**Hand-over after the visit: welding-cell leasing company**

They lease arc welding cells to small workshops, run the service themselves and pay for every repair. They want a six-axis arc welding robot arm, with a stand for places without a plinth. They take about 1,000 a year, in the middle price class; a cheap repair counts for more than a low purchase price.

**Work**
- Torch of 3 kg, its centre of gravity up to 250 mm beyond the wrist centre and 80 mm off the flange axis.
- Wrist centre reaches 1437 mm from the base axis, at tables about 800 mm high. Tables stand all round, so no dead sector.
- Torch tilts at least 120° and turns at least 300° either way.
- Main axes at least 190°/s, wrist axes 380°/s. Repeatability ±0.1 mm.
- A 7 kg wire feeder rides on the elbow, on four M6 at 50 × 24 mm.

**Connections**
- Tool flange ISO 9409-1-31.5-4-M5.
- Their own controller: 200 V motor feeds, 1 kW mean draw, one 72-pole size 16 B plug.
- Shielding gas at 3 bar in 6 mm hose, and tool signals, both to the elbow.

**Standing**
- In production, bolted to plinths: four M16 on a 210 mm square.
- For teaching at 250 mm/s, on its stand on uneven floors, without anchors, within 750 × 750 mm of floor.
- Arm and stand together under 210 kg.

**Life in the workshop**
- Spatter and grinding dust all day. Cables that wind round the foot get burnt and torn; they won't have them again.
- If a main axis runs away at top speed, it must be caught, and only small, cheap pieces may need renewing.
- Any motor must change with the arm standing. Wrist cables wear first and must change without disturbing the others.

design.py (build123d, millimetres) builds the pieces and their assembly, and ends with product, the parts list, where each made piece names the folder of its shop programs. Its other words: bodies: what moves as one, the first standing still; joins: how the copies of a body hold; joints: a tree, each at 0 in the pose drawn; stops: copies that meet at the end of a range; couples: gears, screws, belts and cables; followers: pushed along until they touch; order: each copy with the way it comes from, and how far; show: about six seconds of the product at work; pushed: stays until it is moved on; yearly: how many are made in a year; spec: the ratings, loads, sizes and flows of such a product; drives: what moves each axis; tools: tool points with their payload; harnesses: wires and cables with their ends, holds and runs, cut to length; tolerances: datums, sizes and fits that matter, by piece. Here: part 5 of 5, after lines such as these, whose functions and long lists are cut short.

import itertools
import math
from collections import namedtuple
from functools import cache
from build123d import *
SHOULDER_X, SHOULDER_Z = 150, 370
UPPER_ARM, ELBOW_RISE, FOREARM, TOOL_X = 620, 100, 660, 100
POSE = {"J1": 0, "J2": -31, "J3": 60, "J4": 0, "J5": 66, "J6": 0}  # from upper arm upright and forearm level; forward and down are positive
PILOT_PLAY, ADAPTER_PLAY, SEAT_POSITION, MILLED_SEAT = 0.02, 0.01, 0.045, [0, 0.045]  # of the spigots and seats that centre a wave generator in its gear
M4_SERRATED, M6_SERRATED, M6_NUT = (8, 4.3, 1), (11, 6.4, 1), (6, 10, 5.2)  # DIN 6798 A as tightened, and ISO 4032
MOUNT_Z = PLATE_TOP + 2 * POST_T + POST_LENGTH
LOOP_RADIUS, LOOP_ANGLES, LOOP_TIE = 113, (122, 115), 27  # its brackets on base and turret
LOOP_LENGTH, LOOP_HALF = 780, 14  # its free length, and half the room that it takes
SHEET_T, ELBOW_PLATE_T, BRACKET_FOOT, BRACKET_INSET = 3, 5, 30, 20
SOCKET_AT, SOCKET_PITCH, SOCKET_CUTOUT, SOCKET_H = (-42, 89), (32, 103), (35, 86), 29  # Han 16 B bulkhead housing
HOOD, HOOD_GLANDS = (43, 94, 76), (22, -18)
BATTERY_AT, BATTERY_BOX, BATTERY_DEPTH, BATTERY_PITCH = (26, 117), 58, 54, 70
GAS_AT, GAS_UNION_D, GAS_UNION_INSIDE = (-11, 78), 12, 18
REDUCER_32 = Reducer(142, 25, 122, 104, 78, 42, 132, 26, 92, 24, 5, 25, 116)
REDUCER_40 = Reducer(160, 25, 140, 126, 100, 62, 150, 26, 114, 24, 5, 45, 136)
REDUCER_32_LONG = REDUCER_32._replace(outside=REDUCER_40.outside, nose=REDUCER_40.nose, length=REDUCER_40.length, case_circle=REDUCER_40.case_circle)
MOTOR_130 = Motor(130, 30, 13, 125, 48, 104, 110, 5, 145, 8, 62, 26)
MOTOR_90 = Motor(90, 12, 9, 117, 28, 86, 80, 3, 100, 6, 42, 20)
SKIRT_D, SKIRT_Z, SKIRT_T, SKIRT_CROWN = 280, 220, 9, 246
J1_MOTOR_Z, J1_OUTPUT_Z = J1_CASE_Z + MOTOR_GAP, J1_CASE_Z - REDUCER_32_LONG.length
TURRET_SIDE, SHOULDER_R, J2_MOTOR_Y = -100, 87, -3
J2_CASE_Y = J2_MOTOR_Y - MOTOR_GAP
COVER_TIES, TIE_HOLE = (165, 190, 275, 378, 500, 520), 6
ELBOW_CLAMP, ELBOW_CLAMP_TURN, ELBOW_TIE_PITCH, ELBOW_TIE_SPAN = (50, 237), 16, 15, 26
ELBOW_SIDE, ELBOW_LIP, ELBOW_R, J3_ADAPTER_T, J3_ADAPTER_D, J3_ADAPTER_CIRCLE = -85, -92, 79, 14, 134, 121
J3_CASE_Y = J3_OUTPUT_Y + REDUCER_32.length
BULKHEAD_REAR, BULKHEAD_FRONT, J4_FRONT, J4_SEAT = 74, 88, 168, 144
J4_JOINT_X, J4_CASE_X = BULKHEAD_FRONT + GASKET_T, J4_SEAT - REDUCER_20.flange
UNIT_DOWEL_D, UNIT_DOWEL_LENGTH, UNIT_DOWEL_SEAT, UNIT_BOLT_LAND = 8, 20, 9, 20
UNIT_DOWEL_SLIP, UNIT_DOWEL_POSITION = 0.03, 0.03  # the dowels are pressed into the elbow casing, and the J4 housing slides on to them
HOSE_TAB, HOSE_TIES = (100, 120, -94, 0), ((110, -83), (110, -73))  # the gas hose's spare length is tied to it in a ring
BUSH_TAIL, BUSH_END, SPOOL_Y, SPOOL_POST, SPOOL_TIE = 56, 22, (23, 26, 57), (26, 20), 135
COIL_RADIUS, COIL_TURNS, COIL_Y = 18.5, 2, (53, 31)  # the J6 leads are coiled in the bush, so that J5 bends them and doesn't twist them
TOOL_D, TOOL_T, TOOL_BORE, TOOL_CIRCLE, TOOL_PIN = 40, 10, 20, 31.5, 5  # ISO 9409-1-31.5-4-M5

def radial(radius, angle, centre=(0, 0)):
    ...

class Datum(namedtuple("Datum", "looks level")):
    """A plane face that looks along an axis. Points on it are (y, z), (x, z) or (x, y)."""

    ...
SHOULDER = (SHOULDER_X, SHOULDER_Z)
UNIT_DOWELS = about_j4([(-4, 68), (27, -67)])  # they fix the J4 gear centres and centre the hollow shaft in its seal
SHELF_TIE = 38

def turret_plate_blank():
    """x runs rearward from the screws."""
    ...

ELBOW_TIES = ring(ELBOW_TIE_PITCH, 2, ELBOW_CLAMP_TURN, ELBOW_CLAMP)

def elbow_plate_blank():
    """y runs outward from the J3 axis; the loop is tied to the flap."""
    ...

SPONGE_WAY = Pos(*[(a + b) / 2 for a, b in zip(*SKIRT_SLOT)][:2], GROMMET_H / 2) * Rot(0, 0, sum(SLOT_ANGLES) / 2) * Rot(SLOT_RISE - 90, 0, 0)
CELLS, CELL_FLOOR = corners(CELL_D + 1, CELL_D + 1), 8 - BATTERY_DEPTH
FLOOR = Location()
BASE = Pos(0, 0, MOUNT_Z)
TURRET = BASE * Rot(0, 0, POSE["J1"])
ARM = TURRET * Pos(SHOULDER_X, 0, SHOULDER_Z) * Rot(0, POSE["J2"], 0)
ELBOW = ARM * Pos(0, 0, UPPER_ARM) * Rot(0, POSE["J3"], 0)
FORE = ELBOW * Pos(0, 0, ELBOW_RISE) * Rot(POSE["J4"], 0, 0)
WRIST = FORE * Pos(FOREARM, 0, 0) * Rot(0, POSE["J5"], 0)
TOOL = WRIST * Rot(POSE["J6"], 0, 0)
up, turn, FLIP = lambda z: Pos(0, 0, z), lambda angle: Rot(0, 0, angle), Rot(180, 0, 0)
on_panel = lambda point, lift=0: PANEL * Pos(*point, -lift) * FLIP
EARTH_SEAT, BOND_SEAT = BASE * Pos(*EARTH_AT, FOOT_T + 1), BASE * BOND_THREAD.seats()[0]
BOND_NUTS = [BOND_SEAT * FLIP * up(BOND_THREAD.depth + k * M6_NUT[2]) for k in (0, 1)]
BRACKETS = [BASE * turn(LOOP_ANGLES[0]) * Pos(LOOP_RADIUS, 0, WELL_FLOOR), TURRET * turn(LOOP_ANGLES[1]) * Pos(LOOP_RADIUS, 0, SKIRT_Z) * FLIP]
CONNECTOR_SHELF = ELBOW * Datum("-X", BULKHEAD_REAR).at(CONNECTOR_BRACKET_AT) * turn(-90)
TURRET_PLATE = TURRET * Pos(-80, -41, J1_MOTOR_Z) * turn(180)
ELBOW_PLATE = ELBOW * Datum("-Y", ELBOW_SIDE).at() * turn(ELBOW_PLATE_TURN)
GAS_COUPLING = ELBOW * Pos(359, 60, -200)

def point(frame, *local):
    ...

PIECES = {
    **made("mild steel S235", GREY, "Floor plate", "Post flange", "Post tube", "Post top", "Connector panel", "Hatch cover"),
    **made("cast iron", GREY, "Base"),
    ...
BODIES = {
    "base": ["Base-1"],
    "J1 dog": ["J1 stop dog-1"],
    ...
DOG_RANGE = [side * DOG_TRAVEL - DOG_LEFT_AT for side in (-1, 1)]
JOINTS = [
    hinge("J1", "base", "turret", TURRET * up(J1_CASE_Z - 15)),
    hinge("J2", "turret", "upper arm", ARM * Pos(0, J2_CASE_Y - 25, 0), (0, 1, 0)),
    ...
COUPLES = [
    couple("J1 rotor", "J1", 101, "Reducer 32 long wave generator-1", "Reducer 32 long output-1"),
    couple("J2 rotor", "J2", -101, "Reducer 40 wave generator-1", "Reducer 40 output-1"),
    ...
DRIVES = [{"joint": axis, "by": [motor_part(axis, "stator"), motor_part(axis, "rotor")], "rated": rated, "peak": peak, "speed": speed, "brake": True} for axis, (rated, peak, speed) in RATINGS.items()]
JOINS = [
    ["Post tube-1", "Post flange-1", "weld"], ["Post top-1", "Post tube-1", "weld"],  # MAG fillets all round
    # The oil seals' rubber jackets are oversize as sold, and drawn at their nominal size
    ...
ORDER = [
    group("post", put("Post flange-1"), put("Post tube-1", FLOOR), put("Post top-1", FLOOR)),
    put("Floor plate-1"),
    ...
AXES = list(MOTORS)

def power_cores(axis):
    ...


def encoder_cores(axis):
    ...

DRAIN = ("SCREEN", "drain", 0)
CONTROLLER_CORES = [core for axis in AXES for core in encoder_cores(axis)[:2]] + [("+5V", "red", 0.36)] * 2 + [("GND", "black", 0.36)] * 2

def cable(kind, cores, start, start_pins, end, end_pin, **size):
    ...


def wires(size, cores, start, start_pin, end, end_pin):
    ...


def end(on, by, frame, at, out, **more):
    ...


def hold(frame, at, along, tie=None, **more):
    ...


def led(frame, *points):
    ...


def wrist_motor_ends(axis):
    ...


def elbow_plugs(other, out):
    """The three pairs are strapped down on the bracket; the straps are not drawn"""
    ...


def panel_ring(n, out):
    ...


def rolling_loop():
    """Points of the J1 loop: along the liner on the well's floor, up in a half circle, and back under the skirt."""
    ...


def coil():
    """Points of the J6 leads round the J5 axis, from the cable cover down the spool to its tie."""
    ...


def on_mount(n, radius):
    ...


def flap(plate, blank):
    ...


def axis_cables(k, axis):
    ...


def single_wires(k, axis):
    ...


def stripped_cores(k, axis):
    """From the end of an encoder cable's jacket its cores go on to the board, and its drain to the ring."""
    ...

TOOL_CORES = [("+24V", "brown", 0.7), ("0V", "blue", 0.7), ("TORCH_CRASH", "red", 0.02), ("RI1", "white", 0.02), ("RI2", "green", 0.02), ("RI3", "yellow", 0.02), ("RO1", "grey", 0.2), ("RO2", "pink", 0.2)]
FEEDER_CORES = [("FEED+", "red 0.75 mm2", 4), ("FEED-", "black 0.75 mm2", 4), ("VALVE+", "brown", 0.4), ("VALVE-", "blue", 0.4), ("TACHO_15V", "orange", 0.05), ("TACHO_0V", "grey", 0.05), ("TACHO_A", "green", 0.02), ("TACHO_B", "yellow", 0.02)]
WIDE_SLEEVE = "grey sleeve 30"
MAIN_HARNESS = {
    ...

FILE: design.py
    "holds": {
        "box": hold(BASE, (-96, 22, 47), (0.6, 0.78, -0.18)),
        "well": hold(BRACKETS[0], (-SHEET_T - LOOP_HALF, 0, LOOP_TIE), (0, -1, 0), "Cable bracket-1"),
        "skirt": hold(BRACKETS[1], (-SHEET_T - LOOP_HALF, 0, LOOP_TIE), (0, -1, 0), "Cable bracket-2"),
        "grommet": hold(TURRET * up(SKIRT_Z) * SPONGE_WAY, (0, 0, 0), (0, 0, 1), by="Cable sponge-1"),
        "turret": hold(TURRET, (-108, 5, 256), (-0.5, -0.7, 0.5), body="turret"),
        "J2 rear": on_mount(1, 5), "J2 front": on_mount(2, 5),
        "turret plate": hold(flap(TURRET_PLATE, turret_plate_blank()), (60, 0, 19), (0.2, 1, 0), "Turret cable plate-1"),
        **{name: hold(ARM, (0, y, z), (0, slope, 1), "Arm cable cover-1") for z, (name, y, slope) in zip(COVER_TIES, (
            ("arm foot", -187, 0), ("arm low", -187, 0), ("arm knee", -185.3, 0.1), ("arm middle", -174.5, 0.1), ("arm high", -168, 0), ("arm top", -168, 0)))},
        **{name: hold(flap(ELBOW_PLATE, elbow_plate_blank()), (*at, 21), (*radial(-1, ELBOW_CLAMP_TURN), 0), "Elbow cable plate-1") for name, at in zip(("elbow tip", "elbow plate"), ELBOW_TIES)},
        "casing": on_mount(5, 13),
        "J4": hold(ELBOW, (30, -82, 138), (-1, 0.2, -0.25), body="elbow"),
        "elbow": hold(ELBOW, (-62, -62, 100), (-0.75, 0.6, -0.2), body="elbow"),
        **{f"hose {n}": hold(CONNECTOR_SHELF, (3.5, y, out), (0, 0, 1), "Connector bracket-1") for n, (out, y) in enumerate(HOSE_TIES, 1)},
    },
    "runs": [
        ["socket", 144, "box"], ["socket", 75, "panel earth"], ["lines", 40, "jackets"], ["encoders", 34, "jackets", 66, "box"], ["screens", 75, "jackets"], ["gas in", 120, "box"], ["box", 78, "well"],
        ["well", LOOP_LENGTH, *rolling_loop(), "skirt"],
        ["skirt", 96, "grommet", 39, "turret", 61, "turret plate"],
        {"via": ["turret", 300, *led(TURRET, (-118, -40, 300), (-108, -80, 340)), "J1 power"], "cover": "sleeve"},
        ["turret", 250, *led(TURRET, (-112, -30, 310), (-92, -62, 380)), "J1 encoder"],
        {"via": ["turret", 225, *led(TURRET, (-122, 5, 300), (-120, 55, 315), (-85, 88, 282)), "J2 rear", 71, "J2 front", 112, "J2 power"], "cover": "sleeve"},
        ["J2 front", 135, "J2 encoder"],
        {"via": ["turret plate", 640, *led(TURRET, (-140, -95, 228), (-100, -140, 208), (-34, -190, 205), (54, -235, 230), (110, -255, 283), (118, -250, 352), (105, -225, 420)), "arm foot"], "cover": WIDE_SLEEVE},
        {"via": ["arm foot", 25, "arm low", 85.2, "arm knee", 103.7, "arm middle", 122.5, "arm high", 20, "arm top"], "cover": WIDE_SLEEVE},
        {"via": ["arm top", 600, *led(ARM, (-8, -188, 585), (-5, -240, 595), (19, -275, 540), (87, -270, 465)), *led(ELBOW, (250, -225, 20), (255, -175, 70)), "elbow tip", ELBOW_TIE_PITCH, "elbow plate"], "cover": WIDE_SLEEVE},
        {"via": ["elbow plate", 144, *led(ELBOW, (165, -102, 160)), "casing", 75, "J4"], "cover": "grey sleeve 25"},
        ["J4", 95, "J4 power"], ["J4", 148, *led(ELBOW, (-45, -78, 125)), "J4 encoder"], ["J4", 104, "elbow"],
        ["J4", 190, *led(ELBOW, (-60, -70, 118), (-90, -40, 100)), "wrist power"], ["elbow", 122, *led(ELBOW, (-98, -20, 88)), "J5 signal"], ["elbow", 136, *led(ELBOW, (-100, -12, 88)), "J6 signal"],
        ["elbow", 185, *led(ELBOW, (-95, 20, 78)), "J3 power"], ["elbow", 230, *led(ELBOW, (-102, 20, 80), (-92, 85, 62)), "J3 encoder"],
        ["elbow", 60, "tool"], ["elbow", 250, *led(ELBOW, (-100, -64, 75), (-104, -70, 10)), "feeder"],
        ["J4", 90, "hose 1", 250, *led(ELBOW, (-66, -77, 105), (-60, -76, 145), (-22, -73, 160), (8, -70, 135), (0, -68, 98)), "hose 2"],
        ["hose 2", 790, *led(ELBOW, (-72, -58, 100), (-78, -40, 128), (-55, -30, 150), (-20, -24, 146), (12, -24, 112), (26, -20, 74), (38, 5, 57), (55, 50, 30),
                             (85, 75, 5), (173, 60, 15), (255, 60, 20), (305, 60, -25), (348, 60, -141)), "gas out"],
    ],
    "wires": [*wires("AWG24", CONTROLLER_CORES[12:], "socket", 68, "lines", 13), *[core for k, axis in enumerate(AXES) for core in stripped_cores(k, axis)],
              *wires("0.14 mm2", CONTROLLER_CORES[:12], "jackets", 37, "lines", 1), *wires("0.14 mm2", [DRAIN], "jackets", 49, "screens", 1),
              *[wire for k, axis in enumerate(AXES[:2]) for wire in single_wires(k, axis)], ["PE", "socket.72", "panel earth.1", "1.5 mm2 flex green-yellow"]],
    "cables": [*[one for k, axis in enumerate(AXES) for one in axis_cables(k, axis)],
               cable("12x0.14 screened twisted pair cable", [*CONTROLLER_CORES[:12], DRAIN], "socket", range(55, 68), "jackets", 37, d=6.5),
               cable("8x0.25 robot cable", TOOL_CORES, "socket", range(37, 45), "tool", 1),
               cable("grey 8x0.34 robot cable", FEEDER_CORES, "socket", range(45, 53), "feeder", 1),
               {"kind": "white PU hose 6x4", "d": 6, "from": "gas in", "to": "gas out"}],
}
WRIST_HARNESS = {
    "name": "Wrist", "after": "@J4 motor",
    "ends": {
        **{name: {**plug, "fitted_in_place": True} for name, plug in elbow_plugs("Main", 1).items()},
        **wrist_motor_ends("J5"), **wrist_motor_ends("J6"),
    },
    "holds": {
        "bracket": hold(CONNECTOR_SHELF, (4.5, 0, SHELF_TIE), (0, 0, -1), "Connector bracket-1"),
        "bar": on_mount(6, 4.3), "window": on_mount(3, 3.2), "wrist": {**on_mount(4, 3.2), "after": "@J6 motor"},
        "spool": hold(WRIST * Rot(0, 90 - SPOOL_TIE, 0), (0, COIL_Y[1], SPOOL_POST[0] / 2 + 3.2), (1, -0.3, 0), "Cable spool-1"),
    },
    "runs": [
        *[{"via": [plug, length, "bracket"], "cover": "sleeve"} for plug, length in (("wrist power", 52), ("J5 signal", 43), ("J6 signal", 47))],
        {"via": ["bracket", 435, *led(FORE, (80, 0, -2), (155, 0, 0), (300, 0, 0), (395, 20, 0), (418, 48, 0)), "bar"], "cover": "sleeve"},
        ["bar", 115, *led(FORE, (460, 40, 3), (462, 0, 7), (476, -14, 7)), "J5 power"], ["bar", 150, *led(FORE, (458, 36, -2), (452, 0, -5), (472, -18, -6)), "J5 encoder"],
        {"via": ["bar", 105, "window", 348, *coil(), "spool", 98, *led(WRIST, (4, 24, 20), (19, 12, 15), (22, -4, -1)), "wrist"], "cover": "braid"},
        ["wrist", 55, *led(WRIST, (-10, -10, -4), (-2, 0, -2), (-4, 5, -12)), "J6 power"], ["wrist", 37, "J6 encoder"],
    ],
    "wires": [wire for k, axis in enumerate(AXES[4:]) for wire in wires("AWG22 PTFE", power_cores(axis), "wrist power", 6 * k + 1, f"{axis} power", 1)],
    "cables": [cable("5x0.08 FEP screened robot cable", [*encoder_cores(axis), DRAIN], f"{axis} signal", itertools.count(1), f"{axis} encoder", 1, d=2.6) for axis in AXES[4:]],
}
BATTERY_LEAD = {
    "name": "Battery", "after": "Encoder board-1",
    "ends": {"box": end("Battery box-1", "lead", on_panel(BATTERY_AT), (20, 20, CELL_FLOOR - 2), (0, 0, -1)), "board": {"board": "Encoder board-1", "ref": "J3"}},
    "runs": [{"via": ["box", 60, "board"], "cover": "twisted"}],
    "wires": wires("AWG24", [("BAT", "red", 0.006), ("GND", "black", 0.006)], "box", 1, "board", 1),
}
EARTH_LEAD = {
    "name": "Earth",
    "ends": {"foot": end("Earth screw-1", "ring M6", EARTH_SEAT, (0, 0, M6_SERRATED[2]), (-1, -0.4, 0), row=(0, 0, 1)), "cabinet": end(None, "open", FLOOR, (-95, -530, 6), (-0.3, 1, 0.5))},
    "runs": [["foot", 900, *led(FLOOR, (-158, -150, 405), (-189, -150, 341), (-178, -150, 224), (-270, -179, 95), (-188, -274, 88), (-150, -390, 85)), "cabinet"]],
    "wires": [["PE", "foot.1", "cabinet.1", "6 mm2 flex green-yellow"]],
}
BOND_LEAD = {
    "name": "Bond", "after": "@J4 motor",
    "ends": {"panel": panel_ring(2, (-1, 0, 0)), "base": end("Bond nut-2", "ring M6", BOND_NUTS[1], (0, 0, 0), (-1, 0, 0), row=(0, 0, 1))},
    "runs": [["panel", 140, "base"]],
    "wires": [["PE", "panel.1", "base.1", "2.5 mm2 flex green-yellow"]],
}


def controller_cable(name, kind, d, gland, shift):
    return {"name": name,
            "ends": {"plug": end("Controller plug-1", "lead", on_panel(SOCKET_AT, SOCKET_H), (0, gland, HOOD[2] + 20), (0, 0, 1)), "cabinet": end(None, "open", FLOOR, (-425 + shift, -310, 10), (-0.5, 1, 0))},
            "runs": [["plug", 860 - 2 * shift, *led(FLOOR, (-450 + shift, -42, 425 - shift), (-560 + shift, -42, 284), (-600 + shift, -42, 162), (-470 + shift, -140, 40)), "cabinet"]],
            "cables": [{"kind": kind, "d": d, "from": "plug", "to": "cabinet"}]}


HARNESSES = [MAIN_HARNESS, WRIST_HARNESS, BATTERY_LEAD, EARTH_LEAD, BOND_LEAD,
             controller_cable("Cabinet power", "ready-made motor and brake cable", 17, HOOD_GLANDS[0], 14), controller_cable("Cabinet signal", "ready-made screened encoder cable", 12, HOOD_GLANDS[1], -8)]


def reach_to(x, y, z, lean=0, roll=0, spin=0):
    """Joint moves that bring the wrist's centre to a point over the floor, the flange looking down."""
    out, rise, lower = math.hypot(x, y) - SHOULDER_X, z - MOUNT_Z - SHOULDER_Z, math.hypot(FOREARM, ELBOW_RISE)
    span = math.hypot(out, rise)
    corner = lambda a, b, opposite: math.degrees(math.acos((a * a + b * b - opposite * opposite) / (2 * a * b)))
    j2 = math.degrees(math.atan2(out, rise)) - corner(UPPER_ARM, span, lower)
    j3 = 90 - corner(UPPER_ARM, lower, span) + math.degrees(math.atan2(ELBOW_RISE, FOREARM))
    angles = (math.degrees(math.atan2(y, x)), j2, j3, roll, 90 - j2 - j3 - lean, spin)
    return {axis: round(angle - POSE[axis], 1) for axis, angle in zip(POSE, angles)}


SHOW = [
    {"move": reach_to(850, -500, 950, 20, -35, -190), "seconds": 1.3},
    {"move": reach_to(850, -500, 760, 20, -35, -190), "seconds": 0.5},
    *[{"move": reach_to(850, y, 760, 20, 0.07 * y, 0.38 * y), "seconds": 0.65, "steady": True} for y in (-250, 0, 250, 500)],
    {"move": reach_to(800, 500, 1150, 45, 60, 120), "seconds": 0.7},
    {"move": dict.fromkeys(POSE, 0), "seconds": 1.1},
]


def fit(side, centre, d, depth, size, position=None):
    """A round seat or spigot, so deep under a side."""
    return {"at": point(side.at(centre), 0, 0, -depth), "d": d, "size": size, **({"position": position} if position else {})}


def dowel_fits(side, size):
    return [{"at": point(side.at(p), 0, 0, -UNIT_DOWEL_SEAT / 2), "size": size, "position": UNIT_DOWEL_POSITION, "ra": 0.8} for p in UNIT_DOWELS]


# The seats of motor and reducer, and the J3 adapter between them, centre each wave generator in its gear; the Oldham coupling in its hub takes their scatter.
TOLERANCES = {
    "Turret": {"features": [fit(Datum("-Z", SKIRT_Z), (0, 0), REDUCER_32_LONG.outside, 3, MILLED_SEAT), fit(Datum("+Z", J1_MOTOR_Z), (0, 0), MOTOR_130.spigot, 4, MILLED_SEAT, SEAT_POSITION),
                            fit(Datum("-Y", J2_CASE_Y), SHOULDER, REDUCER_40.outside, -10, MILLED_SEAT), fit(Datum("+Y", J2_MOTOR_Y), SHOULDER, MOTOR_130.spigot, 4, MILLED_SEAT, SEAT_POSITION)]},
    "Elbow casing": {"features": [*dowel_fits(Datum("+X", BULKHEAD_FRONT), "H6"), fit(Datum("-Y", J3_CASE_Y), (0, 0), REDUCER_32.outside, -10, MILLED_SEAT),
                                  fit(Datum("-Y", J3_CASE_Y), (0, 0), MOTOR_130.spigot, 12, MILLED_SEAT, SEAT_POSITION)]},
    "J3 adapter": {"features": [fit(Datum("-Z", 0), (0, 0), MOTOR_130.spigot - ADAPTER_PLAY, J3_ADAPTER_T + 3, "h6"), fit(Datum("-Z", 0), (0, 0), MOTOR_90.spigot, 2, "H6", SEAT_POSITION)]},
    "J4 housing": {"features": dowel_fits(Datum("-X", J4_JOINT_X), "H7")},
}

product = {
    "name": "Six-axis arc welding robot arm",
    "yearly": 1000,
    "pieces": PIECES,
    "bodies": BODIES,
    "joins": JOINS,
    "joints": JOINTS,
    "stops": [{"joint": "J1 dog", "at": at, "between": ["J1 stop dog-1", f"J1 stop slug-{n}"]} for n, at in enumerate(DOG_RANGE, 1)],
    "followers": [{"joint": "J1 dog", "between": ["J1 stop dog-1", "J1 stop lug-1"], "pushed": True}],
    "couples": COUPLES,
    "drives": DRIVES,
    "tools": [{"on": "Tool flange-1", "at": point(TOOL, TOOL_X, 0, 0), "payload_kg": 3}],
    "harnesses": HARNESSES,
    "tolerances": TOLERANCES,
    "order": ORDER,
    "show": SHOW,
    "spec": {"grams": 110000 + 90000,
             "volts": 200, "watts": 1000, "mates": [["Tool flange-1", f"PCD {TOOL_CIRCLE}"]],
             "flows": [{"of": "shielding gas", "bar": 3, "in": point(on_panel(GAS_AT), 0, 0, 8), "out": point(GAS_COUPLING, 0, 0, -24), "bore": 3}]},
}
